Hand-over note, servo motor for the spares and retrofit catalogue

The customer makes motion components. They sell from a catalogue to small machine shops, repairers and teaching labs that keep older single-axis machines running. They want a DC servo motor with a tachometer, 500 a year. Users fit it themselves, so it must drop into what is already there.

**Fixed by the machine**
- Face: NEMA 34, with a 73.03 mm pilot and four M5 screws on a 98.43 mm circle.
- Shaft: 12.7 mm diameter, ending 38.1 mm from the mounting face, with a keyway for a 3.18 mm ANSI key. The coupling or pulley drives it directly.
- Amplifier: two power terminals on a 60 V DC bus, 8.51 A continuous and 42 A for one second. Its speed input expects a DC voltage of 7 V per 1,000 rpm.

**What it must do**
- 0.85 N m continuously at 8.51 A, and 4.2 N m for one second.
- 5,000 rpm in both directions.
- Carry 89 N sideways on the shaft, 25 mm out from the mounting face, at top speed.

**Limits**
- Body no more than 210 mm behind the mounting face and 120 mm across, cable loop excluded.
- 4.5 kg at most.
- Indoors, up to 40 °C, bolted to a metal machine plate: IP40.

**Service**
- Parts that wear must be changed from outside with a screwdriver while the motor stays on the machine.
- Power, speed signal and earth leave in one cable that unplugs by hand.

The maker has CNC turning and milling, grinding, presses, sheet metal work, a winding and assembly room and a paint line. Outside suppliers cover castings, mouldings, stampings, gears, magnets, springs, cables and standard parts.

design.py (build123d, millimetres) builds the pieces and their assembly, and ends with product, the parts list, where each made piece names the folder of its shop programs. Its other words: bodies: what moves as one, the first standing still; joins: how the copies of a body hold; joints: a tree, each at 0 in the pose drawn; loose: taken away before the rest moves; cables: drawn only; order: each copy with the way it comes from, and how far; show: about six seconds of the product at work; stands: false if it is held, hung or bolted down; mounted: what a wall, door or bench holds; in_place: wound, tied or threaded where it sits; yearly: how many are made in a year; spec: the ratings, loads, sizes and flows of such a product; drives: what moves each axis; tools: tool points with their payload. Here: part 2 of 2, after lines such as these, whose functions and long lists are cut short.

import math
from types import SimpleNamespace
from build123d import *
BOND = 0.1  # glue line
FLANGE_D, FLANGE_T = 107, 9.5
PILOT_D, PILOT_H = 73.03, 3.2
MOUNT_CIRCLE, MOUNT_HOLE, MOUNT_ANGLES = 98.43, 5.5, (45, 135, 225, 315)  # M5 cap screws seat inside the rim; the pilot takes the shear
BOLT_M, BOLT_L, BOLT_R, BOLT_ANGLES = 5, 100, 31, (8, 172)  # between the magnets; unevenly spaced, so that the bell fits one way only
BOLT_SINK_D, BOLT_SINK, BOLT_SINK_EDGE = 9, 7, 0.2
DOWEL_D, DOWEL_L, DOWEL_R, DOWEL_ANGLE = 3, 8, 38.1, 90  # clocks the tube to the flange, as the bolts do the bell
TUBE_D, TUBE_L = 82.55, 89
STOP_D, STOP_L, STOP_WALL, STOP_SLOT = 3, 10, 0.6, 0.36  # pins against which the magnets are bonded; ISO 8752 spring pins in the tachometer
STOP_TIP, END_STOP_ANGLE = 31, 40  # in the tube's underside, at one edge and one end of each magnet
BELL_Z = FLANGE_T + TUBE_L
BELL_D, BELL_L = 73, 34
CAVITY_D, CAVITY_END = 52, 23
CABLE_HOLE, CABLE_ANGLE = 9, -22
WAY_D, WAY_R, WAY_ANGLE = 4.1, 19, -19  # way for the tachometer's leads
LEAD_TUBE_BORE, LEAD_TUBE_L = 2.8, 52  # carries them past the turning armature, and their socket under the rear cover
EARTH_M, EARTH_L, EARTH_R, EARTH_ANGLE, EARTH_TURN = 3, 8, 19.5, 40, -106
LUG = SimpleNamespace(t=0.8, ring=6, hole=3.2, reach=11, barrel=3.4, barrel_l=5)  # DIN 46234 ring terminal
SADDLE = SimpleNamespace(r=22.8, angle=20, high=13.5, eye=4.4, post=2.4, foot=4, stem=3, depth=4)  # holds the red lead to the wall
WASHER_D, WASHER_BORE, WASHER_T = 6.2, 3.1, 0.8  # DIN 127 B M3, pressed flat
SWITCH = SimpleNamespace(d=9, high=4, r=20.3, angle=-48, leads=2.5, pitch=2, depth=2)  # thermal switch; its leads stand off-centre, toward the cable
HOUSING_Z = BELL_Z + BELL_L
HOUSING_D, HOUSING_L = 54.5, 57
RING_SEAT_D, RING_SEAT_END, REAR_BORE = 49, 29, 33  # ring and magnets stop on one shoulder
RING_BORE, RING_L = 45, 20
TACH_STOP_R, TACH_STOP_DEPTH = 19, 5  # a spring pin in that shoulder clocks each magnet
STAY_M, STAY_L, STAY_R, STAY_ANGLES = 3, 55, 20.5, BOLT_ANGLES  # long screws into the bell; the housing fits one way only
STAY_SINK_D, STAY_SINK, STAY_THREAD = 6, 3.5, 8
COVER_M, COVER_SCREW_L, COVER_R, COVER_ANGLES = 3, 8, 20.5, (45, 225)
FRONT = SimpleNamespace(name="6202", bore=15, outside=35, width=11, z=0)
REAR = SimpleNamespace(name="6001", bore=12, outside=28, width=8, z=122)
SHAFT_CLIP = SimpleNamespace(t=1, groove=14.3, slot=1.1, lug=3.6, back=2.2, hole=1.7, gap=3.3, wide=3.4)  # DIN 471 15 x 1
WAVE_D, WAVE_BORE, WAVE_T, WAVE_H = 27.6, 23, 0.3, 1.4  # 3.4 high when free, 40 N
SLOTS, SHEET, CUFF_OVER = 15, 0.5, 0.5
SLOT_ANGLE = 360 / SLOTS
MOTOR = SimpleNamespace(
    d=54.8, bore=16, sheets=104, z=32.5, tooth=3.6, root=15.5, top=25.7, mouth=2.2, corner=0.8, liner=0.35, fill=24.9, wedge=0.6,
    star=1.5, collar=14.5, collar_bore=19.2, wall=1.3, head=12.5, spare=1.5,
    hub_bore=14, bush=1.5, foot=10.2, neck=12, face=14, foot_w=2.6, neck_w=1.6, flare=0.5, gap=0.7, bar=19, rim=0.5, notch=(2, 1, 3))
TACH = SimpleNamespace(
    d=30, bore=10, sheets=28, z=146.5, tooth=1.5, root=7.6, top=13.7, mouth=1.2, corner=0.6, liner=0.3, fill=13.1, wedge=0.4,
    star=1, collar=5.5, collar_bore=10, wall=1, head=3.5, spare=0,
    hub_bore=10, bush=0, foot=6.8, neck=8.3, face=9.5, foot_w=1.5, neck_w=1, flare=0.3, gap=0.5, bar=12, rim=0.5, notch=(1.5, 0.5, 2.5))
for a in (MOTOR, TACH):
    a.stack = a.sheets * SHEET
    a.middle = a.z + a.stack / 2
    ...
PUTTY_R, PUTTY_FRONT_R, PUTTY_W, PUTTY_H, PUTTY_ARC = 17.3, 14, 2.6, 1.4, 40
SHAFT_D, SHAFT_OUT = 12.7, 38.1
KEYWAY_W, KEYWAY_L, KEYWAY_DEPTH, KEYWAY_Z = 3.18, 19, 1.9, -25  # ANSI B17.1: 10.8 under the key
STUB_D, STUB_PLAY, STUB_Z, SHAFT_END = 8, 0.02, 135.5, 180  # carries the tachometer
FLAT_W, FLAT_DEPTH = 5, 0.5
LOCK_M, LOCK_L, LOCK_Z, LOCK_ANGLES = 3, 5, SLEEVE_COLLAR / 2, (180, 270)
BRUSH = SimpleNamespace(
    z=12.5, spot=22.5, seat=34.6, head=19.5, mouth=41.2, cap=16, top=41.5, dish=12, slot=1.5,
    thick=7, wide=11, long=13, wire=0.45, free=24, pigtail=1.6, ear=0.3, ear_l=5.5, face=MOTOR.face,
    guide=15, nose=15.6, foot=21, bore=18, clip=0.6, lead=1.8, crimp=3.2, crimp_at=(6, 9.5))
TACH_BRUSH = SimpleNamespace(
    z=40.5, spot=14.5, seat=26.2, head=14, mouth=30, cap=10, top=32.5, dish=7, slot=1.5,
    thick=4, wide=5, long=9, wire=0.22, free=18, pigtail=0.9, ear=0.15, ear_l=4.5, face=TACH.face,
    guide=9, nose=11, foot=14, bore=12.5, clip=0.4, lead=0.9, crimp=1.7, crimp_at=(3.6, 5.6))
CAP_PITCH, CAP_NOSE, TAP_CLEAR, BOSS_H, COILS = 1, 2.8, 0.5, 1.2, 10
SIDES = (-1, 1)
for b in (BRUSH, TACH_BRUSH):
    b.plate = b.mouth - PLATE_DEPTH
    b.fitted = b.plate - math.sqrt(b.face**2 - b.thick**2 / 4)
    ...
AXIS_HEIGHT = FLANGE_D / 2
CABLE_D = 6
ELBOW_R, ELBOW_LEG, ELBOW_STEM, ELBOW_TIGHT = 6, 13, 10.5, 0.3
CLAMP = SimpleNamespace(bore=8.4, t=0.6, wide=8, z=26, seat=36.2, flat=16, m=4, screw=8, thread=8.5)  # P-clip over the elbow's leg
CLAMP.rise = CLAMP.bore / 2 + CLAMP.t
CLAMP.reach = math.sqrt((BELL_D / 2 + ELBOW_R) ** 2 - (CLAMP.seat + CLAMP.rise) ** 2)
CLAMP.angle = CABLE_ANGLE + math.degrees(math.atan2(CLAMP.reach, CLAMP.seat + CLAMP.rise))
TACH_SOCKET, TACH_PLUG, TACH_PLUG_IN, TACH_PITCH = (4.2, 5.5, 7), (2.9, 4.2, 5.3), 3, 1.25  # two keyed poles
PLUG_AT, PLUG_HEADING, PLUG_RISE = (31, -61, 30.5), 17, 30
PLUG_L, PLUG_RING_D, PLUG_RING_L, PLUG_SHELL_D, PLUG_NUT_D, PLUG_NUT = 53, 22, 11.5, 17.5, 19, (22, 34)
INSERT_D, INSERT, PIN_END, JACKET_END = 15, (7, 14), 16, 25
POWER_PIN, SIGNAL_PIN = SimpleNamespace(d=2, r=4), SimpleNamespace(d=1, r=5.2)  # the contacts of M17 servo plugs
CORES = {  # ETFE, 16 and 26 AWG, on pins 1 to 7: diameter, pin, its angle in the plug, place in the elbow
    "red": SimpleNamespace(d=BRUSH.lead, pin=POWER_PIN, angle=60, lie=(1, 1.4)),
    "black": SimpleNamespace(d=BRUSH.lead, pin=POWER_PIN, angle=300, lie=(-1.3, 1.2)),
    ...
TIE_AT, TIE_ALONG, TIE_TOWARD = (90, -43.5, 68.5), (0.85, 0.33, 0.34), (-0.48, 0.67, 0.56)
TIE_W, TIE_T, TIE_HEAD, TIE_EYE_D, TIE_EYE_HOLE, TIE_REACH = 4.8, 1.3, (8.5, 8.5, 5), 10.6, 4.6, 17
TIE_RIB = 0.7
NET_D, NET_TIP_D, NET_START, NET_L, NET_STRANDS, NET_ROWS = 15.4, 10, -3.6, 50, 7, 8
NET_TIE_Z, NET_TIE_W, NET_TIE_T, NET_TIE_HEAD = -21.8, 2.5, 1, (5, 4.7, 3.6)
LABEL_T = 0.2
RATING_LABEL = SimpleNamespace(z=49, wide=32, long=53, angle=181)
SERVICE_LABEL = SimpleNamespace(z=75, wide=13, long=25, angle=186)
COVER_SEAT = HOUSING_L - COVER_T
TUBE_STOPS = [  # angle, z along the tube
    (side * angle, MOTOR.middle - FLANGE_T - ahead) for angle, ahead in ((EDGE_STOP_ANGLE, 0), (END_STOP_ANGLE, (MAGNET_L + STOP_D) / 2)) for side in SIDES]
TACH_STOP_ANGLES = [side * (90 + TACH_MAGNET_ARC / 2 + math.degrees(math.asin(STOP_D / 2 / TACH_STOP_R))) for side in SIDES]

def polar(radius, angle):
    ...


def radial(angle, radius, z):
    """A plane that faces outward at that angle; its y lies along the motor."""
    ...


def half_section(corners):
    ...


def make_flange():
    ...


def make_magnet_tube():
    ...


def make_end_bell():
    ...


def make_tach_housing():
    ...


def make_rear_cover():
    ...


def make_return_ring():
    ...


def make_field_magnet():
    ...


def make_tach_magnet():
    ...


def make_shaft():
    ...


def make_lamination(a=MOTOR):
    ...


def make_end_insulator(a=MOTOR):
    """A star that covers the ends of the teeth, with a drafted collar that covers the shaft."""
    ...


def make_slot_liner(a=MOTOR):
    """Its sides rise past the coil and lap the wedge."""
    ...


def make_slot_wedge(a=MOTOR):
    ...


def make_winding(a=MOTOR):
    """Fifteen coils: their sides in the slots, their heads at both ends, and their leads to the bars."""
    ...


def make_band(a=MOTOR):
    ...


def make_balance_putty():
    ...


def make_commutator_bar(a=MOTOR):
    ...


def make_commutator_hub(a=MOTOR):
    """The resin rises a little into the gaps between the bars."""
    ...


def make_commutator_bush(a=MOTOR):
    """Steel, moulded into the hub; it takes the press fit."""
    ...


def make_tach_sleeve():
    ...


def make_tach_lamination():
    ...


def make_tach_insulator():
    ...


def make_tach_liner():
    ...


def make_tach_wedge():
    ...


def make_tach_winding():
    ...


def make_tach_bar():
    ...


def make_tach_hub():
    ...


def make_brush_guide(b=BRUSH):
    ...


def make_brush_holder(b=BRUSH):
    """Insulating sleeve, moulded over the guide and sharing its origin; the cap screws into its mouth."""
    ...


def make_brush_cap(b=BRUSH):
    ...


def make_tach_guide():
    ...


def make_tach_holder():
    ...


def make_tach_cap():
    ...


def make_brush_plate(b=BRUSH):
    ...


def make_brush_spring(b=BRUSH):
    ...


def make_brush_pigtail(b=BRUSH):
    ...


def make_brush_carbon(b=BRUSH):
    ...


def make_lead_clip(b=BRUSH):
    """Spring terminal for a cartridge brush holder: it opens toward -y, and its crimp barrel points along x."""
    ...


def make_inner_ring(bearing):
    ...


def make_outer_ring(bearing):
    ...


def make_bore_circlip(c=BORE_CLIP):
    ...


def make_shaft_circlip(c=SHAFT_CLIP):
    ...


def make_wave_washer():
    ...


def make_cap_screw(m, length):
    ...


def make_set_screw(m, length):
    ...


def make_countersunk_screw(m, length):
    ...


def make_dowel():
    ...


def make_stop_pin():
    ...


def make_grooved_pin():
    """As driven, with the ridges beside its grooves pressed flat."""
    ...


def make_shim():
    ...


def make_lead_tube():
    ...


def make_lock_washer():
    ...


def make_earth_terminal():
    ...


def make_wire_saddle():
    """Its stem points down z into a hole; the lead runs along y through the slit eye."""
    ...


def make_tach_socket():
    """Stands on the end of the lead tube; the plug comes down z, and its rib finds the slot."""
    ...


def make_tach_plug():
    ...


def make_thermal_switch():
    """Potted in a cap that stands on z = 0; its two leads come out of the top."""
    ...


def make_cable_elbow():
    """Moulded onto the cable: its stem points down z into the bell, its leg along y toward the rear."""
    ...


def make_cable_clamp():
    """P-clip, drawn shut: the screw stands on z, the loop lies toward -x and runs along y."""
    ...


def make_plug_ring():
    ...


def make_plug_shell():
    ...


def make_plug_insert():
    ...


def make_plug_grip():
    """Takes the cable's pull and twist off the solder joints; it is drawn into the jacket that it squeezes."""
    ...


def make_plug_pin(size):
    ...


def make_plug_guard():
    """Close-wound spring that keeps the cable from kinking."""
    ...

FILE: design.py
def make_cable_tie():
    """Tie with a screw eye. The cable runs along y; the head lies on top of it, and the eye points to +x."""
    r, (long, wide, high) = CABLE_D / 2, TIE_HEAD
    with BuildPart() as tie:
        with BuildSketch(Plane.XY.offset(r)):
            with Locations((r, 0)):
                RectangleRounded(long, wide, 1.5)
                Rectangle(2 * TIE_T, TIE_W + 0.6, mode=Mode.SUBTRACT)
        extrude(amount=high)
        with BuildSketch(Plane.XY.offset(r)):
            with Locations((r + long / 4, 0)):
                Rectangle(TIE_REACH - r - long / 4, wide - 1, align=(Align.MIN, Align.CENTER))
            with Locations((r + long / 2, 0)):
                Rectangle(TIE_REACH - r - long / 2, wide - 1 - 2 * TIE_RIB, align=(Align.MIN, Align.CENTER), mode=Mode.SUBTRACT)
            with Locations((TIE_REACH, 0)):
                Circle(TIE_EYE_D / 2)
                Circle(TIE_EYE_HOLE / 2, mode=Mode.SUBTRACT)
        extrude(amount=high / 2)
        with BuildSketch(Plane.XZ):
            Circle(r + TIE_T)
            with Locations((r - TIE_T / 2, 0)):
                Rectangle(TIE_T, r + high, align=Align.MIN)  # the strap's end, cut off flush with the head
            Circle(r, mode=Mode.SUBTRACT)
        extrude(amount=TIE_W / 2, both=True)
    return tie.part


def make_netting():
    """Diamond netting that guards the shaft in transit; it runs from z = 0 down over the shaft's end."""
    wall, straight, row = NET_D - SHAFT_D, SHAFT_OUT + NET_START, NET_L / (NET_ROWS + 1)
    with BuildPart() as net:
        revolve(half_section([(SHAFT_D, 0), (SHAFT_D, -straight), (NET_TIP_D - wall, -NET_L), (NET_TIP_D, -NET_L), (NET_D, -straight), (NET_D, 0)]), Axis.Z)
        with BuildSketch(*[radial((k + n / 2) * 360 / NET_STRANDS, NET_D / 2 + 1, -(n + 1) * row) for n in range(NET_ROWS) for k in range(NET_STRANDS)]):
            Polygon((1, 0), (0, 0.8 * row), (-1, 0), (0, -0.8 * row), align=None)
        extrude(amount=(NET_TIP_D - wall) / 2 - NET_D / 2 - 1.5, mode=Mode.SUBTRACT)
    return net.part


def make_netting_tie():
    with BuildPart() as tie:
        Cylinder(NET_D / 2 + NET_TIE_T, NET_TIE_W)
        Hole(NET_D / 2)
        with BuildSketch(radial(0, NET_D / 2, 0)):
            RectangleRounded(*NET_TIE_HEAD[:2], 1)
        extrude(amount=NET_TIE_HEAD[2])
    return tie.part


def make_label(label):
    with BuildPart() as film:
        Cylinder(TUBE_D / 2 + LABEL_T, label.wide)
        Hole(TUBE_D / 2)
        with BuildSketch(radial(0, 0, 0)):
            RectangleRounded(TUBE_D * math.sin(label.long / TUBE_D), label.wide, label.wide / 14)
        extrude(amount=TUBE_D, mode=Mode.INTERSECT)
    return film.part


# ---- Places

AXIS = Pos(0, 0, AXIS_HEIGHT) * Rot(0, 90, 0)  # from motor coordinates to the product's
FLIP = Rot(180, 0, 0)
PLUG = Pos(PLUG_AT) * Rot(0, 0, PLUG_HEADING) * Rot(0, 90 - PLUG_RISE, 0)
TIE = Plane(TIE_AT, x_dir=TIE_TOWARD, z_dir=Vector(TIE_TOWARD).cross(Vector(TIE_ALONG)) * -1).location
BRUSH_Z, TACH_BRUSH_Z = BELL_Z + BRUSH.z, HOUSING_Z + TACH_BRUSH.z
SLOT_ANGLES = [k * SLOT_ANGLE for k in range(SLOTS)]


def at(z, angle=0, radius=0):
    return AXIS * Rot(0, 0, angle) * Pos(radius, 0, z)


def outward(z, side, radius):
    """On a brush's axis, with y toward the rear."""
    return AXIS * radial(90 * side, radius, z).location


def clipped(b, z, side):
    """Round a guide's nose, with the barrel down; the motor's clips go on from the front, the tachometer's from the rear."""
    return AXIS * Plane((0, side * b.clip_at, z), x_dir=(1, 0, 0), z_dir=(0, 1 if b is BRUSH else -1, 0)).location


def stacked(a):
    return [at(a.z + k * SHEET, (k + 0.5) * SLOT_ANGLE / a.sheets) for k in range(a.sheets)]


ELBOW = AXIS * radial(CABLE_ANGLE, BELL_D / 2, BRUSH_Z).location
CLAMP_SEAT = AXIS * radial(CLAMP.angle, CLAMP.seat, BELL_Z + CLAMP.z).location
EARTH = at(BELL_Z + CAVITY_END, EARTH_ANGLE, EARTH_R) * Rot(0, 0, EARTH_TURN) * FLIP
SADDLE_FOOT = at(BELL_Z + CAVITY_END, SADDLE.angle, SADDLE.r) * FLIP
SWITCH_SEAT = at(BELL_Z + CAVITY_END, SWITCH.angle, SWITCH.r) * Rot(0, 0, 90) * FLIP
TUBE_MOUTH = at(BELL_Z + CAVITY_END, WAY_ANGLE, WAY_R)
SOCKET_FOOT = TUBE_MOUTH * Pos(0, 0, LEAD_TUBE_L)
TACH_PLUG_NOSE = SOCKET_FOOT * Pos(0, 0, TACH_SOCKET[2] - TACH_PLUG_IN)

if __name__ == "__main__":
    lamination, tach_lamination = make_lamination(), make_tach_lamination()
    insulator, tach_insulator = make_end_insulator(), make_tach_insulator()
    liner, tach_liner, wedge, putty = make_slot_liner(), make_tach_liner(), make_slot_wedge(), make_balance_putty()
    tach_wedge, stop_pin, grooved_pin = make_tach_wedge(), make_stop_pin(), make_grooved_pin()
    bar, tach_bar = make_commutator_bar(), make_tach_bar()
    magnet, tach_magnet = make_field_magnet(), make_tach_magnet()
    heads_z = (MOTOR.z - MOTOR.cuff - MOTOR.head, MOTOR.z + MOTOR.stack + MOTOR.cuff + MOTOR.head)
    assembly = Compound(children=[
        at(0) * make_flange(),  # Flange-1
        at(FLANGE_T) * make_magnet_tube(),  # Magnet tube-1
        at(BELL_Z) * make_end_bell(),  # End bell-1
        at(HOUSING_Z) * make_tach_housing(),  # Tach housing-1
        at(HOUSING_Z + COVER_SEAT) * make_rear_cover(),  # Rear cover-1
        at(FLANGE_T - DOWEL_L / 2, DOWEL_ANGLE, DOWEL_R) * make_dowel(),  # Dowel-1
        *[at(BOLT_SINK - PILOT_H, angle, BOLT_R) * FLIP * make_cap_screw(BOLT_M, BOLT_L) for angle in BOLT_ANGLES],  # Through-bolt
        *[at(HOUSING_Z + COVER_SEAT - STAY_SINK, angle, STAY_R) * make_cap_screw(STAY_M, STAY_L) for angle in STAY_ANGLES],  # Housing screw
        *[at(HOUSING_Z + HOUSING_L, angle, COVER_R) * make_countersunk_screw(COVER_M, COVER_SCREW_L) for angle in COVER_ANGLES],  # Cover screw
        *[at(MOTOR.middle, 90 * side) * magnet for side in SIDES],  # Field magnet
        *[AXIS * radial(angle, STOP_TIP, FLANGE_T + z).location * grooved_pin for angle, z in TUBE_STOPS],  # Magnet stop
        at(HOUSING_Z + RING_SEAT_END - RING_L) * make_return_ring(),  # Return ring-1
        *[at(TACH.middle, 90 * side) * tach_magnet for side in SIDES],  # Tach magnet
        *[at(HOUSING_Z + RING_SEAT_END + TACH_STOP_DEPTH - STOP_L, angle, TACH_STOP_R) * Rot(0, 0, 90) * stop_pin for angle in TACH_STOP_ANGLES],  # Tach magnet stop
        at(FRONT.z) * make_outer_ring(FRONT),  # Front outer ring-1
        at(FRONT.z) * make_inner_ring(FRONT),  # Front inner ring-1
        at(REAR.z) * make_outer_ring(REAR),  # Rear outer ring-1
        at(REAR.z) * make_inner_ring(REAR),  # Rear inner ring-1
        at(FRONT.z + FRONT.width) * make_bore_circlip(),  # Bore circlip-1
        at(FRONT.z - SHAFT_CLIP.t) * make_shaft_circlip(),  # Shaft circlip-1
        at(REAR.z + REAR.width) * make_wave_washer(),  # Wave washer-1
        at(REAR.z + REAR.width + WAVE_H) * make_shim(),  # Shim-1
        at(0) * make_shaft(),  # Shaft-1
        *[place * lamination for place in stacked(MOTOR)],  # Lamination
        *[place * insulator for place in (at(MOTOR.z) * FLIP, at(MOTOR.z + MOTOR.stack))],  # End insulator
        *[at(MOTOR.z, angle) * liner for angle in SLOT_ANGLES],  # Slot liner
        *[at(MOTOR.z, angle) * wedge for angle in SLOT_ANGLES],  # Slot wedge
        at(MOTOR.z) * make_winding(),  # Winding-1
        at(heads_z[1]) * make_band(),  # Band-1
        *[place * putty for place in (at(heads_z[0], 150, PUTTY_FRONT_R - PUTTY_R) * FLIP, at(heads_z[1], 220))],  # Balance putty
        at(MOTOR.hub_z) * make_commutator_bush(),  # Commutator bush-1
        at(MOTOR.hub_z) * make_commutator_hub(),  # Commutator hub-1
        *[at(MOTOR.hub_z + MOTOR.rim, angle) * bar for angle in SLOT_ANGLES],  # Commutator bar
        at(STUB_Z) * make_tach_sleeve(),  # Tach sleeve-1
        *[AXIS * radial(angle, STUB_D / 2 - flat + LOCK_L, STUB_Z + LOCK_Z).location * make_set_screw(LOCK_M, LOCK_L) for angle, flat in zip(LOCK_ANGLES, (FLAT_DEPTH, STUB_PLAY / 2))],  # Sleeve screw
        *[place * tach_lamination for place in stacked(TACH)],  # Tach lamination
        *[place * tach_insulator for place in (at(TACH.z) * FLIP, at(TACH.z + TACH.stack))],  # Tach insulator
        *[at(TACH.z, angle) * tach_liner for angle in SLOT_ANGLES],  # Tach liner
        *[at(TACH.z, angle) * tach_wedge for angle in SLOT_ANGLES],  # Tach wedge
        at(TACH.z) * make_tach_winding(),  # Tach winding-1
        at(TACH.hub_z) * make_tach_hub(),  # Tach hub-1
        *[at(TACH.hub_z + TACH.rim, angle) * tach_bar for angle in SLOT_ANGLES],  # Tach bar
        *[outward(BRUSH_Z, side, BRUSH.nose) * make_brush_guide() for side in SIDES],  # Brush guide
        *[outward(BRUSH_Z, side, BRUSH.nose) * make_brush_holder() for side in SIDES],  # Brush holder
        *[outward(BRUSH_Z, side, BRUSH.plate) * make_brush_cap() for side in SIDES],  # Brush cap
        *[outward(BRUSH_Z, side, BRUSH.plate) * FLIP * make_brush_plate() for side in SIDES],  # Brush plate
        *[outward(BRUSH_Z, side, BRUSH.plate) * FLIP * make_brush_spring() for side in SIDES],  # Brush spring
        *[outward(BRUSH_Z, side, BRUSH.plate) * FLIP * make_brush_pigtail() for side in SIDES],  # Brush pigtail
        *[outward(BRUSH_Z, side, BRUSH.plate) * FLIP * make_brush_carbon() for side in SIDES],  # Brush carbon
        *[clipped(BRUSH, BRUSH_Z, side) * make_lead_clip() for side in SIDES],  # Lead clip
        *[outward(TACH_BRUSH_Z, side, TACH_BRUSH.nose) * make_tach_guide() for side in SIDES],  # Tach guide
        *[outward(TACH_BRUSH_Z, side, TACH_BRUSH.nose) * make_tach_holder() for side in SIDES],  # Tach holder
        *[outward(TACH_BRUSH_Z, side, TACH_BRUSH.plate) * make_tach_cap() for side in SIDES],  # Tach cap
        *[outward(TACH_BRUSH_Z, side, TACH_BRUSH.plate) * FLIP * make_brush_plate(TACH_BRUSH) for side in SIDES],  # Tach brush plate
        *[outward(TACH_BRUSH_Z, side, TACH_BRUSH.plate) * FLIP * make_brush_spring(TACH_BRUSH) for side in SIDES],  # Tach brush spring
        *[outward(TACH_BRUSH_Z, side, TACH_BRUSH.plate) * FLIP * make_brush_pigtail(TACH_BRUSH) for side in SIDES],  # Tach brush pigtail
        *[outward(TACH_BRUSH_Z, side, TACH_BRUSH.plate) * FLIP * make_brush_carbon(TACH_BRUSH) for side in SIDES],  # Tach brush carbon
        *[clipped(TACH_BRUSH, TACH_BRUSH_Z, side) * make_lead_clip(TACH_BRUSH) for side in SIDES],  # Tach lead clip
        EARTH * make_earth_terminal(),  # Earth terminal-1
        EARTH * Pos(0, 0, LUG.t) * make_lock_washer(),  # Lock washer-1
        EARTH * Pos(0, 0, LUG.t + WASHER_T) * make_cap_screw(EARTH_M, EARTH_L),  # Earth screw-1
        SADDLE_FOOT * make_wire_saddle(),  # Wire saddle-1
        SWITCH_SEAT * make_thermal_switch(),  # Thermal switch-1
        TUBE_MOUTH * make_lead_tube(),  # Lead tube-1
        SOCKET_FOOT * make_tach_socket(),  # Tach socket-1
        TACH_PLUG_NOSE * make_tach_plug(),  # Tach plug-1
        ELBOW * make_cable_elbow(),  # Cable elbow-1
        CLAMP_SEAT * make_cable_clamp(),  # Cable clamp-1
        CLAMP_SEAT * Pos(0, 0, 2 * CLAMP.t) * make_cap_screw(CLAMP.m, CLAMP.screw),  # Clamp screw-1
        PLUG * make_plug_shell(),  # Plug shell-1
        PLUG * make_plug_ring(),  # Plug ring-1
        PLUG * make_plug_insert(),  # Plug insert-1
        *[PLUG * Pos(polar(c.pin.r, c.angle)) * make_plug_pin(c.pin) for c in CORES.values() if c.pin is POWER_PIN],  # Plug power pin
        *[PLUG * Pos(polar(c.pin.r, c.angle)) * make_plug_pin(c.pin) for c in CORES.values() if c.pin is SIGNAL_PIN],  # Plug signal pin
        PLUG * make_plug_grip(),  # Plug grip-1
        PLUG * make_plug_guard(),  # Plug guard-1
        TIE * make_cable_tie(),  # Cable tie-1
        at(RATING_LABEL.z, RATING_LABEL.angle) * make_label(RATING_LABEL),  # Rating label-1
        at(SERVICE_LABEL.z, SERVICE_LABEL.angle) * make_label(SERVICE_LABEL),  # Service label-1
        at(NET_START) * make_netting(),  # Netting-1
        at(NET_TIE_Z, 235) * make_netting_tie(),  # Netting tie-1
    ])


def copies(name, count=2):
    return [f"{name}-{k}" for k in range(1, count + 1)]


def made(folder, material, finish, **more):
    return {"folder": folder, "material": material, "finish": finish, **more}


def bought(name, material, finish, grams, **more):
    return {"bought": name, "material": material, "finish": finish, "grams": grams, **more}


def brush_parts(prefix, b, name, grade, grams):
    name = f"{name}, made to order, {b.thick} x {b.wide} x {b.long}, with spring ({b.free} free) and contact plate"
    kinds = (("plate", "phosphor bronze", "brass"), ("spring", "spring steel", "steel"), ("pigtail", "copper rope", "copper"), ("carbon", grade, "black"))
    return {f"{prefix} {part}": bought(name, material, finish, weight, **({"flexible": True} if part in ("plate", "spring") else {})) for (part, material, finish), weight in zip(kinds, grams)}


def cap_thread(b, male):
    start, end = (CAP_NOSE, b.top - b.plate) if male else (b.mouth - b.nose - b.thread, b.mouth - b.nose)
    return [{"male": male, "d": b.cap, "pitch": CAP_PITCH, "from": [0, 0, start], "to": [0, 0, end]}]


def point(place):
    return list(place.position)


def way(place, direction):
    """A direction in the axes of a place."""
    return list(Plane(place).from_local_coords(Vector(direction).normalized()) - place.position)


def stop(place, direction):
    return ["stator", point(place), way(place, direction)]


def core(colour, through):
    return {"d": CORES[colour].d, "finish": f"{colour} plastic", "through": through}


def to_pin(c):
    """A core's way from the end of the jacket to its pin's solder cup."""
    return [stop(PLUG * Pos(*polar(radius, c.angle), z), (0, 0, -1)) for radius, z in ((CABLE_D / 3, JACKET_END), (c.pin.r, PIN_END))]


def through_elbow(colour):
    """A lead's way from the jacket's end round the elbow and down its stem."""
    across, outer = CORES[colour].lie
    bend = [(polar(ELBOW_R + outer, angle), polar(1, angle + 90)) for angle in (90, 135, 180)]
    return [*[stop(ELBOW * Pos(across, ELBOW_R + y, z), (0, dy, dz)) for (y, z), (dy, dz) in bend], stop(ELBOW * Pos(across, -outer, 2 - ELBOW_STEM), (0, 0, -1))]


def into_clip(b, z, side):
    """The end of a lead, through the crimp barrel of its clip."""
    return [stop(clipped(b, z, side) * Pos(x, b.crimp_y, 0), (-1, 0, 0)) for x in b.crimp_at[::-1]]


def to_socket(colour, side):
    """A tachometer lead from the elbow through the lead tube into the socket."""
    lane = Pos(0, side * TACH_PITCH / 2, 0)
    return core(colour, [*through_elbow(colour), *[stop(place * lane, (0, 0, 1)) for place in (TUBE_MOUTH, SOCKET_FOOT, SOCKET_FOOT * Pos(0, 0, TACH_PLUG_IN))]])


def to_switch(colour, side):
    """A lead from the elbow into the thermal switch."""
    lane = SWITCH_SEAT * Pos(SWITCH.leads, side * SWITCH.pitch / 2, SWITCH.high)
    return core(colour, [*through_elbow(colour), *[stop(lane * Pos(0, 0, -depth), (0, 0, -1)) for depth in (0, SWITCH.depth)]])


def from_plug(colour, side):
    """A tachometer lead from the plug, over under the cover and along the wall to its clip."""
    top, bend = TACH_PLUG_NOSE * Pos(0, side * TACH_PITCH / 2, TACH_PLUG[2]), 3 * CORES[colour].d
    over = [stop(top * Rot(0, 0, -35 * side) * Pos(-bend, 0, 0) * Rot(0, -angle, 0) * Pos(bend, 0, 0), (0, 0, 1)) for angle in (0, 45, 90)]
    along = {-1: [], 1: [stop(at(TACH_BRUSH_Z + 8, 12, 14.6), (0.1, 1, -0.3))]}[side]
    return core(colour, [stop(top * Pos(0, 0, -TACH_PLUG_IN), (0, 0, 1)), *over, *along, *into_clip(TACH_BRUSH, TACH_BRUSH_Z, side)])


CORE = ["End insulator-1", *copies("Lamination", MOTOR.sheets), "End insulator-2"]
TACH_CORE = ["Tach insulator-1", *copies("Tach lamination", TACH.sheets), "Tach insulator-2"]
COMMUTATOR = ["Commutator bush-1", "Commutator hub-1", *copies("Commutator bar", SLOTS)]
TACH_COMMUTATOR = ["Tach hub-1", *copies("Tach bar", SLOTS)]
ROTOR = [
    "Shaft-1", "Front inner ring-1", "Rear inner ring-1", "Shaft circlip-1", *CORE,
    *copies("Slot liner", SLOTS), *copies("Slot wedge", SLOTS), "Winding-1", "Band-1", *copies("Balance putty"), *COMMUTATOR,
    "Tach sleeve-1", *copies("Sleeve screw"), *TACH_CORE, *copies("Tach liner", SLOTS),
    *copies("Tach wedge", SLOTS), "Tach winding-1", *TACH_COMMUTATOR]
PLUG_NAME = "round cable plug, keyed, 3 power pins 20 A and 4 signal pins, 250 V, with coupling ring, cable grip and spring guard"
COMMUTATOR_NAME = "moulded commutator, 15 copper bars, 28 x 14 x 20, with steel bush"
TACH_COMMUTATOR_NAME = "moulded tachometer commutator, 15 solid silver alloy bars, 19 x 10 x 13"
TACH_PLUG_NAME = "keyed wire-to-wire connector, 2 poles, 1.25 pitch, gold contacts, 1 A, 125 C"
STOP_NAME = f"slotted spring pin ISO 8752 {STOP_D} x {STOP_L}, heavy duty, 6.32 kN"
FORE, AFT = [-1, 0, 0], [1, 0, 0]


def put(names, side, travel, **more):
    return {"put": [names] if isinstance(names, str) else names, "from": side, "travel": travel, **more}


def brush_steps(name, cap):
    return [step for k, side in enumerate(SIDES, 1) for step in (
        put([f"{name} {part}-{k}" for part in ("plate", "spring", "pigtail", "carbon")], [0, side, 0], 35), put(f"{cap}-{k}", [0, side, 0], 10))]


def core_group(name, pack):
    return {"group": name, "steps": [{"put": pack[:1]}, *[put(copy, AFT, 2) for copy in pack[1:]]]}


def holder_groups(guide, holder):
    return [{"group": f"{holder} {k}", "steps": [{"put": [f"{guide}-{k}"]}, put(f"{holder}-{k}", [0, side, 0], 25)]} for k, side in enumerate(SIDES, 1)]


product = {
    "name": "DC servo motor with tachometer",
    "yearly": 500,
    "pieces": {
        "Flange": made("flange", "aluminium 6061-T6", "aluminium"),
        "Magnet tube": made("magnet_tube", "mild steel S235", "blackened steel"),
        "End bell": made("end_bell", "aluminium 6061-T6", "aluminium"),
        "Tach housing": made("tach_housing", "aluminium 6061-T6", "aluminium"),
        "Rear cover": made("rear_cover", "aluminium 6061-T6", "aluminium"),
        "Return ring": made("return_ring", "mild steel S235", "blackened steel"),
        "Shaft": made("shaft", "steel C45", "steel"),
        "Lamination": made("lamination", "electrical steel M400-50A", "steel"),
        "End insulator": made("end_insulator", "PPS-GF40", "#b89b6a plastic"),
        "Tach sleeve": made("tach_sleeve", "brass C360", "brass"),
        "Tach lamination": made("tach_lamination", "electrical steel M400-50A", "steel"),
        "Tach insulator": made("tach_insulator", "PBT-GF30 V0", "white plastic"),
        "Brush guide": made("brush_guide", "brass C360", "brass"),
        "Brush holder": made("brush_holder", "PPS-GF40", "black plastic", threads=cap_thread(BRUSH, False)),
        "Brush cap": made("brush_cap", "phenolic laminate", "black plastic", threads=cap_thread(BRUSH, True)),
        "Tach guide": made("tach_guide", "brass C360", "brass"),
        "Tach holder": made("tach_holder", "PBT-GF30 V0", "black plastic", threads=cap_thread(TACH_BRUSH, False)),
        "Tach cap": made("tach_cap", "phenolic laminate", "black plastic", threads=cap_thread(TACH_BRUSH, True)),
        "Field magnet": bought("ferrite arc magnet, grade C12, 380 kA/m, ground to order, 68 x 56 x 68, 135 degrees", "ferrite", "dark grey", 144),
        "Tach magnet": bought("alnico 8 arc magnet, ground to order, 45 x 31 x 16, 110 degrees", "alnico", "grey", 29),
        "Magnet stop": bought(f"grooved pin {STOP_D} x {STOP_L}, steel, ISO 8740", "mild steel", "zinc steel", 0.53),
        "Tach magnet stop": bought(STOP_NAME, "spring steel", "oiled spring steel", 0.326, flexible=True),
        "Commutator bar": bought(COMMUTATOR_NAME, "copper", "copper", 2.2),
        "Commutator hub": bought(COMMUTATOR_NAME, "bakelite", "#4a2a18 plastic", 4.6),
        "Commutator bush": bought(COMMUTATOR_NAME, "steel", "steel", 11.4),
        "Tach bar": bought(TACH_COMMUTATOR_NAME, "silver alloy", "silver", 0.7),
        "Tach hub": bought(TACH_COMMUTATOR_NAME, "bakelite", "#4a2a18 plastic", 2),
        "Winding": bought("enamelled copper wire 0.85 mm, class H, wound as 15 coils of 16 turns, 60 V", "copper", "copper", 263),
        "Tach winding": bought("enamelled copper wire 0.112 mm, class H, wound as 15 coils of 130 turns", "copper", "copper", 16),
        "Slot liner": bought("aramid slot paper 0.2 mm, creased", "aramid paper", "#e8dcb0 plastic", 0.25, flexible=True),
        "Tach liner": bought("aramid slot paper 0.15 mm, creased", "aramid paper", "#e8dcb0 plastic", 0.03, flexible=True),
        "Slot wedge": bought("aramid slot wedge strip 0.6 mm", "aramid paper", "#c9a45a plastic", 0.25, flexible=True),
        "Tach wedge": bought("aramid slot wedge strip 0.4 mm", "aramid paper", "#c9a45a plastic", 0.025, flexible=True),
        "Band": bought("glass banding cord, varnished", "glass fibre cord", "#b5a45c plastic", 0.5),
        "Balance putty": bought("epoxy balancing putty", "epoxy resin", "#2f7fc0 plastic", 0.1),
        **brush_parts("Brush", BRUSH, "11 A copper graphite brush", "copper graphite", (0.75, 0.23, 0.13, 2.6)),
        **brush_parts("Tach brush", TACH_BRUSH, "silver graphite brush", "silver graphite", (0.24, 0.03, 0.03, 0.65)),
        "Lead clip": bought("spring terminal clip for a 15 mm brush tube, crimp barrel 1.5 mm2", "beryllium copper", "tinned", 0.94, flexible=True),
        "Tach lead clip": bought("spring terminal clip for a 9 mm brush tube, crimp barrel 0.15 mm2", "beryllium copper", "tinned", 0.15, flexible=True),
        **{f"{end} {ring} ring": {"bought": f"BEARING {bearing.name}"} for end, bearing in (("Front", FRONT), ("Rear", REAR)) for ring in ("inner", "outer")},
        "Bore circlip": bought("bore circlip DIN 472 35 x 1.5, groove 37 x 1.6", "spring steel", "blackened spring steel", 3.3),
        "Shaft circlip": bought("shaft circlip DIN 471 15 x 1, groove 14.3 x 1.1", "spring steel", "blackened spring steel", 0.7),
        "Wave washer": bought("wave spring washer for bearing 6001, 27.6 x 23 x 0.3, 40 N", "spring steel", "bright steel", 0.43, flexible=True),
        "Shim": bought("shim ring 20 x 28 x 0.5, steel, DIN 988", "steel", "bright steel", 1.2),
        "Dowel": {"bought": f"ISO2338 {DOWEL_D}x{DOWEL_L}"},
        "Through-bolt": {"bought": f"ISO4762 M{BOLT_M}x{BOLT_L}"},
        "Housing screw": {"bought": f"ISO4762 M{STAY_M}x{STAY_L}"},
        "Cover screw": {"bought": f"ISO10642 M{COVER_M}x{COVER_SCREW_L}"},
        "Sleeve screw": {"bought": f"ISO4026 M{LOCK_M}x{LOCK_L}"},
        "Clamp screw": {"bought": f"ISO4762 M{CLAMP.m}x{CLAMP.screw}"},
        "Earth screw": {"bought": f"ISO4762 M{EARTH_M}x{EARTH_L}"},
        "Earth terminal": bought("bare crimp ring terminal M3, 0.5-1.5 mm2", "copper, tinned", "tinned", 0.5),
        "Lock washer": bought("spring lock washer M3, DIN 127 B, 3.1 x 6.2 x 0.8", "zinc steel", "zinc steel", 0.13),
        "Lead tube": bought(f"glass-epoxy tube 4 x 2.8, {LEAD_TUBE_L} long", "glass epoxy", "#9db27a plastic", 0.6),
        "Tach socket": bought(TACH_PLUG_NAME, "pa66", "natural white nylon", 0.2),
        "Tach plug": bought(TACH_PLUG_NAME, "pa66", "natural white nylon", 0.1),
        "Wire saddle": bought("push-in wire saddle for hole 3, heat-stabilised nylon", "pa66", "natural white nylon", 0.15, flexible=True),
        "Thermal switch": bought("bimetal thermal switch, normally closed, potted in an insulating cap 9 x 4, for a 24 V contactor coil, trip point to be set by test", "PPS-GF40", "black plastic", 0.5),
        "Cable elbow": bought("right-angle strain relief, moulded onto the 6 mm cable, for hole 9", "rubber EPDM", "black rubber", 1.4),
        "Cable clamp": bought("P-clip 8.4 mm, band 8 wide, plain steel, M4", "zinc steel", "zinc steel", 1.7),
        "Plug shell": bought(PLUG_NAME, "brass", "chrome", 22),
        "Plug ring": bought(PLUG_NAME, "brass", "chrome", 8),
        "Plug insert": bought(PLUG_NAME, "bakelite", "black plastic", 1.6),
        "Plug power pin": bought(PLUG_NAME, "brass", "gold", 0.37),
        "Plug signal pin": bought(PLUG_NAME, "brass", "gold", 0.1),
        "Plug grip": bought(PLUG_NAME, "rubber NBR", "black rubber", 1),
        "Plug guard": bought(PLUG_NAME, "spring steel", "nickel", 4.5),
        "Cable tie": bought("nylon mounting tie with in-line screw eye, 4.8 wide", "pa66", "#d8d6c0 plastic", 0.8),
        "Rating label": bought("self-adhesive rating label 53 x 32", "polyester film", "#3f62ad plastic", 0.4, flexible=True),
        "Service label": bought("self-adhesive label 25 x 13", "polyester film", "white plastic", 0.1, flexible=True),
        "Netting": bought("protective netting sleeve for 12 to 25 mm shafts", "LDPE", "#e04e2c plastic", 1.7),
        "Netting tie": bought("nylon packing tie, 2.5 wide", "pa66", "natural white nylon", 0.3, flexible=True),
    },
    "bodies": {"stator": ["Flange-1"], "rotor": ROTOR, "netting": ["Netting-1", "Netting tie-1"]},
    # Every screw but the earth screw goes in with medium-strength threadlocker, which is not listed as a join
    "joins": [
        ["Front outer ring-1", "Flange-1", "press"], ["Dowel-1", "Flange-1", "press"],
        ["Cable elbow-1", "End bell-1", "press"], ["Wire saddle-1", "End bell-1", "press"], ["Thermal switch-1", "End bell-1", "glue"],
        ["Lead tube-1", "End bell-1", "glue"], ["Tach socket-1", "Lead tube-1", "glue"],  # the epoxy also shuts the tube against brush dust
        ["Front inner ring-1", "Shaft-1", "press"], ["Rear inner ring-1", "Shaft-1", "press"],
        ["Bore circlip-1", "Flange-1", "snap"], ["Shaft circlip-1", "Shaft-1", "snap"],
        *[[name, "Magnet tube-1", "glue"] for name in (*copies("Field magnet"), "Rating label-1", "Service label-1")],
        ["Return ring-1", "Tach housing-1", "glue"], *[[name, "Return ring-1", "glue"] for name in copies("Tach magnet")],
        *[[name, "Magnet tube-1", "press"] for name in copies("Magnet stop", len(TUBE_STOPS))],
        *[[name, "Tach housing-1", "press"] for name in copies("Tach magnet stop")],
        *[[one, other, "glue"] for pack in (CORE, TACH_CORE) for one, other in zip(pack, pack[1:])],
        *[[name, "Shaft-1", "press"] for name in (*CORE[1:-1], "Commutator bush-1")],
        *[[name, "Tach sleeve-1", "glue"] for name in (*TACH_CORE, "Tach hub-1")],
        # The coils' leads are soldered into the notches with high-melting solder.
        *[["Winding-1", name, "solder"] for name in copies("Commutator bar", SLOTS)],
        *[["Tach winding-1", name, "solder"] for name in copies("Tach bar", SLOTS)],
        # The impregnating varnish bonds liners and wedges to the coils.
        *[[name, "Winding-1", "glue"] for name in (*copies("Slot liner", SLOTS), *copies("Slot wedge", SLOTS), *copies("Balance putty"))],
        *[[name, "Tach winding-1", "glue"] for name in (*copies("Tach liner", SLOTS), *copies("Tach wedge", SLOTS))],
        ["Band-1", "Winding-1", "tie"], ["Netting tie-1", "Netting-1", "tie"],
        *[[f"{kind} holder-{k}", f"{kind} guide-{k}", "overmould"] for kind in ("Brush", "Tach") for k in (1, 2)],
        # Magnets and holders are bonded with heat-cured epoxy for 180 C.
        *[[name, "End bell-1", "glue"] for name in copies("Brush holder")], *[[name, "Tach housing-1", "glue"] for name in copies("Tach holder")],
        *[[f"{clip}-{k}", f"{guide}-{k}", "clamp"] for clip, guide in (("Lead clip", "Brush guide"), ("Tach lead clip", "Tach guide")) for k in (1, 2)],
    ],

    "joints": [
        {"name": "shaft", "type": "hinge", "on": "stator", "moves": "rotor", "at": point(at(FRONT.width / 2)), "axis": AFT},
        # The netting is stretched over the shaft, and is pulled off before the motor is coupled.
        {"name": "netting", "type": "slide", "on": "rotor", "moves": "netting", "at": point(at(NET_TIE_Z)), "axis": FORE, "range": [0, 45], "loose": True},
    ],
    # Warm, 480 conductors in 1.3 mWb give 0.099 N m/A and 10.4 V/krpm: 0.85 N m at 8.51 A, 5000 rpm on 60 V.
    # The peak of 4.2 N m at 42 A is rated at 20 C.
    # At 42 A the magnets' tips bear 325 of their 380 kA/m.
    # Bare copper fills 47% of the slots and under 40% of the heads. The winding has 0.39 ohm cold.
    # At 8.51 A the motor loses 54 W standing and 69 W at 5000 rpm: bolted to a machine's plate,
    # the class H winding rises 125 K of the 140 that it may. The amplifier's I2t limit guards it against overload,
    # and the thermal switch in the bell against poor cooling.
    # The tachometer's magnets are charged in place and stabilised at 0.11 mWb (1.4 T in the return ring): 3900 conductors, 7 V/krpm.
    "drives": [{"joint": "shaft", "by": ["Field magnet-1", "Winding-1"], "rated": 0.85, "peak": 4.2, "speed": 5000 * 6, "brake": False}],
    "tools": [{"on": "Shaft-1", "at": point(at(KEYWAY_Z)), "payload_kg": 9}],
    # Armature rail: 60 V from the machine's servo amplifier, 8.51 A steady and 42 A for a second, by the 20 A pins 1 and 2 and the
    # red and black 16 AWG leads (both bear that second) to the crimped clips on the two brush guides. Tachometer: 7 V/krpm,
    # under 15 mA, from its clips by the keyed plug under the rear cover, the green and white leads and pins 3 and 4 to the amplifier's
    # speed input. Earth: pin 5 to the ring terminal in the bell. The stop contactor and the inhibit are in the cabinet.
    # Thermal switch: the blue and grey leads and pins 6 and 7, to a contactor in the amplifier's supply that is reset by hand.
    # The seven cores run unbroken through the jacket; they are drawn only where they leave it
    "cables": [
        {"d": CABLE_D, "finish": "black rubber", "through": [
            *[stop(ELBOW * Pos(0, ELBOW_R + along, ELBOW_R), (0, 1, 0)) for along in (0, ELBOW_LEG)],
            ["stator", [150, -19.5, 16], [1, -0.04, 0.04]], ["stator", [176, -16, 15.5], [1, 0.22, 0]], ["stator", [200, -10.5, 19.5], [1, 0.2, 0.5]],
            ["stator", [215, -12.8, 43.5], [0, -0.3, 1]], ["stator", [198, -23.5, 68.5], [-1, -0.25, 0.5]], ["stator", [160, -28.5, 77.5], [-1, -0.1, 0.08]],
            ["stator", [120, -34.5, 78], [-1, -0.22, -0.08]], ["stator", list(TIE_AT), [-v for v in TIE_ALONG]],
            stop(PLUG * Pos(0, 0, PLUG_L - 4), (0, 0, -1)), stop(PLUG * Pos(0, 0, JACKET_END), (0, 0, -1))]},
        *[core(colour, to_pin(c)) for colour, c in CORES.items()],
        core("red", [
            *through_elbow("red"), stop(at(109, -3, 21.3), (0, 1, -0.1)), stop(SADDLE_FOOT * Pos(0, 0, SADDLE.high), (0, -1, 0)), *into_clip(BRUSH, BRUSH_Z, 1)]),
        core("black", [*through_elbow("black"), stop(at(108.5, -31, 23), (-0.6, -1, -0.5)), *into_clip(BRUSH, BRUSH_Z, -1)]),
        core("yellow", [
            *through_elbow("yellow"), stop(at(115, -14, 22), (-0.5, 0.6, 1)),
            *[stop(EARTH * Pos(LUG.reach - depth, 0, LUG.barrel / 2 + BOND), (-1, 0, 0)) for depth in (0, LUG.barrel_l)]]),
        to_socket("green", 1), to_socket("white", -1), from_plug("green", 1), from_plug("white", -1),
        to_switch("blue", -1), to_switch("grey", 1),
    ],
    # Liners and wedges are pushed along their skewed slots, and the putty goes on as a paste
    # The baked core is pressed home in one stroke, by a tube that bears on its iron inside the rear star's collar.
    # Each commutator goes on in a fixture that lines a bar up with a slot at the core's end.
    # A coil spans seven slots; its leads go to the two bars opposite its head, which sets the brushes in neutral.
    "order": [
        core_group("core", CORE),
        {"group": "armature", "steps": [
            {"put": ["Shaft-1"]}, put("@core", AFT, 165), {"put": copies("Slot liner", SLOTS), "in_place": "threaded"}, put(COMMUTATOR, AFT, 85),
            {"put": ["Winding-1"], "in_place": "wound"}, {"put": copies("Slot wedge", SLOTS), "in_place": "threaded"},
            {"put": ["Band-1"], "in_place": "wound"}, put("Balance putty-1", FORE, 10), put("Balance putty-2", AFT, 10),
            put(["Rear inner ring-1", "Rear outer ring-1"], AFT, 65)]},
        {"group": "field", "steps": [
            {"put": ["Magnet tube-1"]}, *[put(f"Magnet stop-{k}", way(at(0, angle), (1, 0, 0)), 12) for k, (angle, _) in enumerate(TUBE_STOPS, 1)],
            put(copies("Field magnet"), AFT, 80)]},
        *holder_groups("Brush guide", "Brush holder"),
        {"group": "bell", "steps": [
            {"put": ["End bell-1"]}, *[put(f"@Brush holder {k}", [0, side, 0], 25) for k, side in enumerate(SIDES, 1)],
            put("Lead tube-1", AFT, 20), put("Wire saddle-1", FORE, 35), put("Cable elbow-1", way(ELBOW, (0, 0, 1)), 15),
            put("Cable clamp-1", AFT, 15), put("Clamp screw-1", way(CLAMP_SEAT, (0, 0, 1)), 12), put("Tach socket-1", AFT, 10),
            put("Thermal switch-1", FORE, 30), put("Earth terminal-1", FORE, 30), put("Lock washer-1", FORE, 30), put("Earth screw-1", FORE, 35), put(copies("Lead clip"), FORE, 25),
            put("Shim-1", FORE, 40), put("Wave washer-1", FORE, 40)]},
        core_group("tach core", TACH_CORE),
        {"group": "tach armature", "steps": [
            {"put": ["Tach sleeve-1"]}, put("@tach core", AFT, 45), {"put": copies("Tach liner", SLOTS), "in_place": "threaded"},
            put(TACH_COMMUTATOR, AFT, 20), {"put": ["Tach winding-1"], "in_place": "wound"}, {"put": copies("Tach wedge", SLOTS), "in_place": "threaded"}]},
        *holder_groups("Tach guide", "Tach holder"),
        {"group": "tach field", "steps": [
            {"put": ["Tach housing-1"]}, put(copies("Tach magnet stop"), FORE, 40), put("Return ring-1", FORE, 35), put(copies("Tach magnet"), FORE, 35),
            *[put(f"@Tach holder {k}", [0, side, 0], 20) for k, side in enumerate(SIDES, 1)], put(copies("Tach lead clip"), AFT, 25)]},
        {"put": ["Flange-1"]}, put(["Front outer ring-1", "Front inner ring-1"], AFT, 20), put("Bore circlip-1", AFT, 10), put("Dowel-1", AFT, 10),
        put("@armature", AFT, 60), put("Shaft circlip-1", FORE, 42), put("@field", AFT, 180), put("@bell", AFT, 95), put(copies("Through-bolt"), FORE, 110),
        put("@tach armature", AFT, 50), *[put(name, way(at(0, angle), (1, 0, 0)), 10) for name, angle in zip(copies("Sleeve screw"), LOCK_ANGLES)],
        put("@tach field", AFT, 55), put(copies("Housing screw"), AFT, 65), put("Tach plug-1", AFT, 15),
        *brush_steps("Brush", "Brush cap"), *brush_steps("Tach brush", "Tach cap"),
        put("Rear cover-1", AFT, 10), put(copies("Cover screw"), AFT, 12),
        put(["Plug shell-1", "Plug ring-1", "Plug insert-1", *copies("Plug power pin", 3), *copies("Plug signal pin", 4), "Plug grip-1", "Plug guard-1"], [0, -1, 0], 30),
        {"put": ["Cable tie-1"], "in_place": "tied"}, put(["Rating label-1", "Service label-1"], [0, 0, 1], 10),
        put("Netting-1", FORE, 45), {"put": ["Netting tie-1"], "in_place": "tied"},
    ],
    "show": [
        {"move": {"netting": 45}, "seconds": 1}, {"move": {"shaft": 1080}, "seconds": 2}, {"move": {"shaft": 360}, "seconds": 1.5},
        *[{"move": {"shaft": 360 + 90 * k}, "seconds": 0.4} for k in (1, 2, 3, 4)]],
    "stands": False,
    "mounted": ["Flange-1"],
    "spec": {
        "grams": 3700,
        "volts": 60, "watts": 510,
        "mates": [["Flange-1", f"PCD {MOUNT_CIRCLE}"]],
        "loads": [{"on": "Shaft-1", "newtons": 89, "way": [0, 0, -1], "at": point(at(KEYWAY_Z))}, {"joint": "shaft", "newton_metres": 4.2}],
    },
}
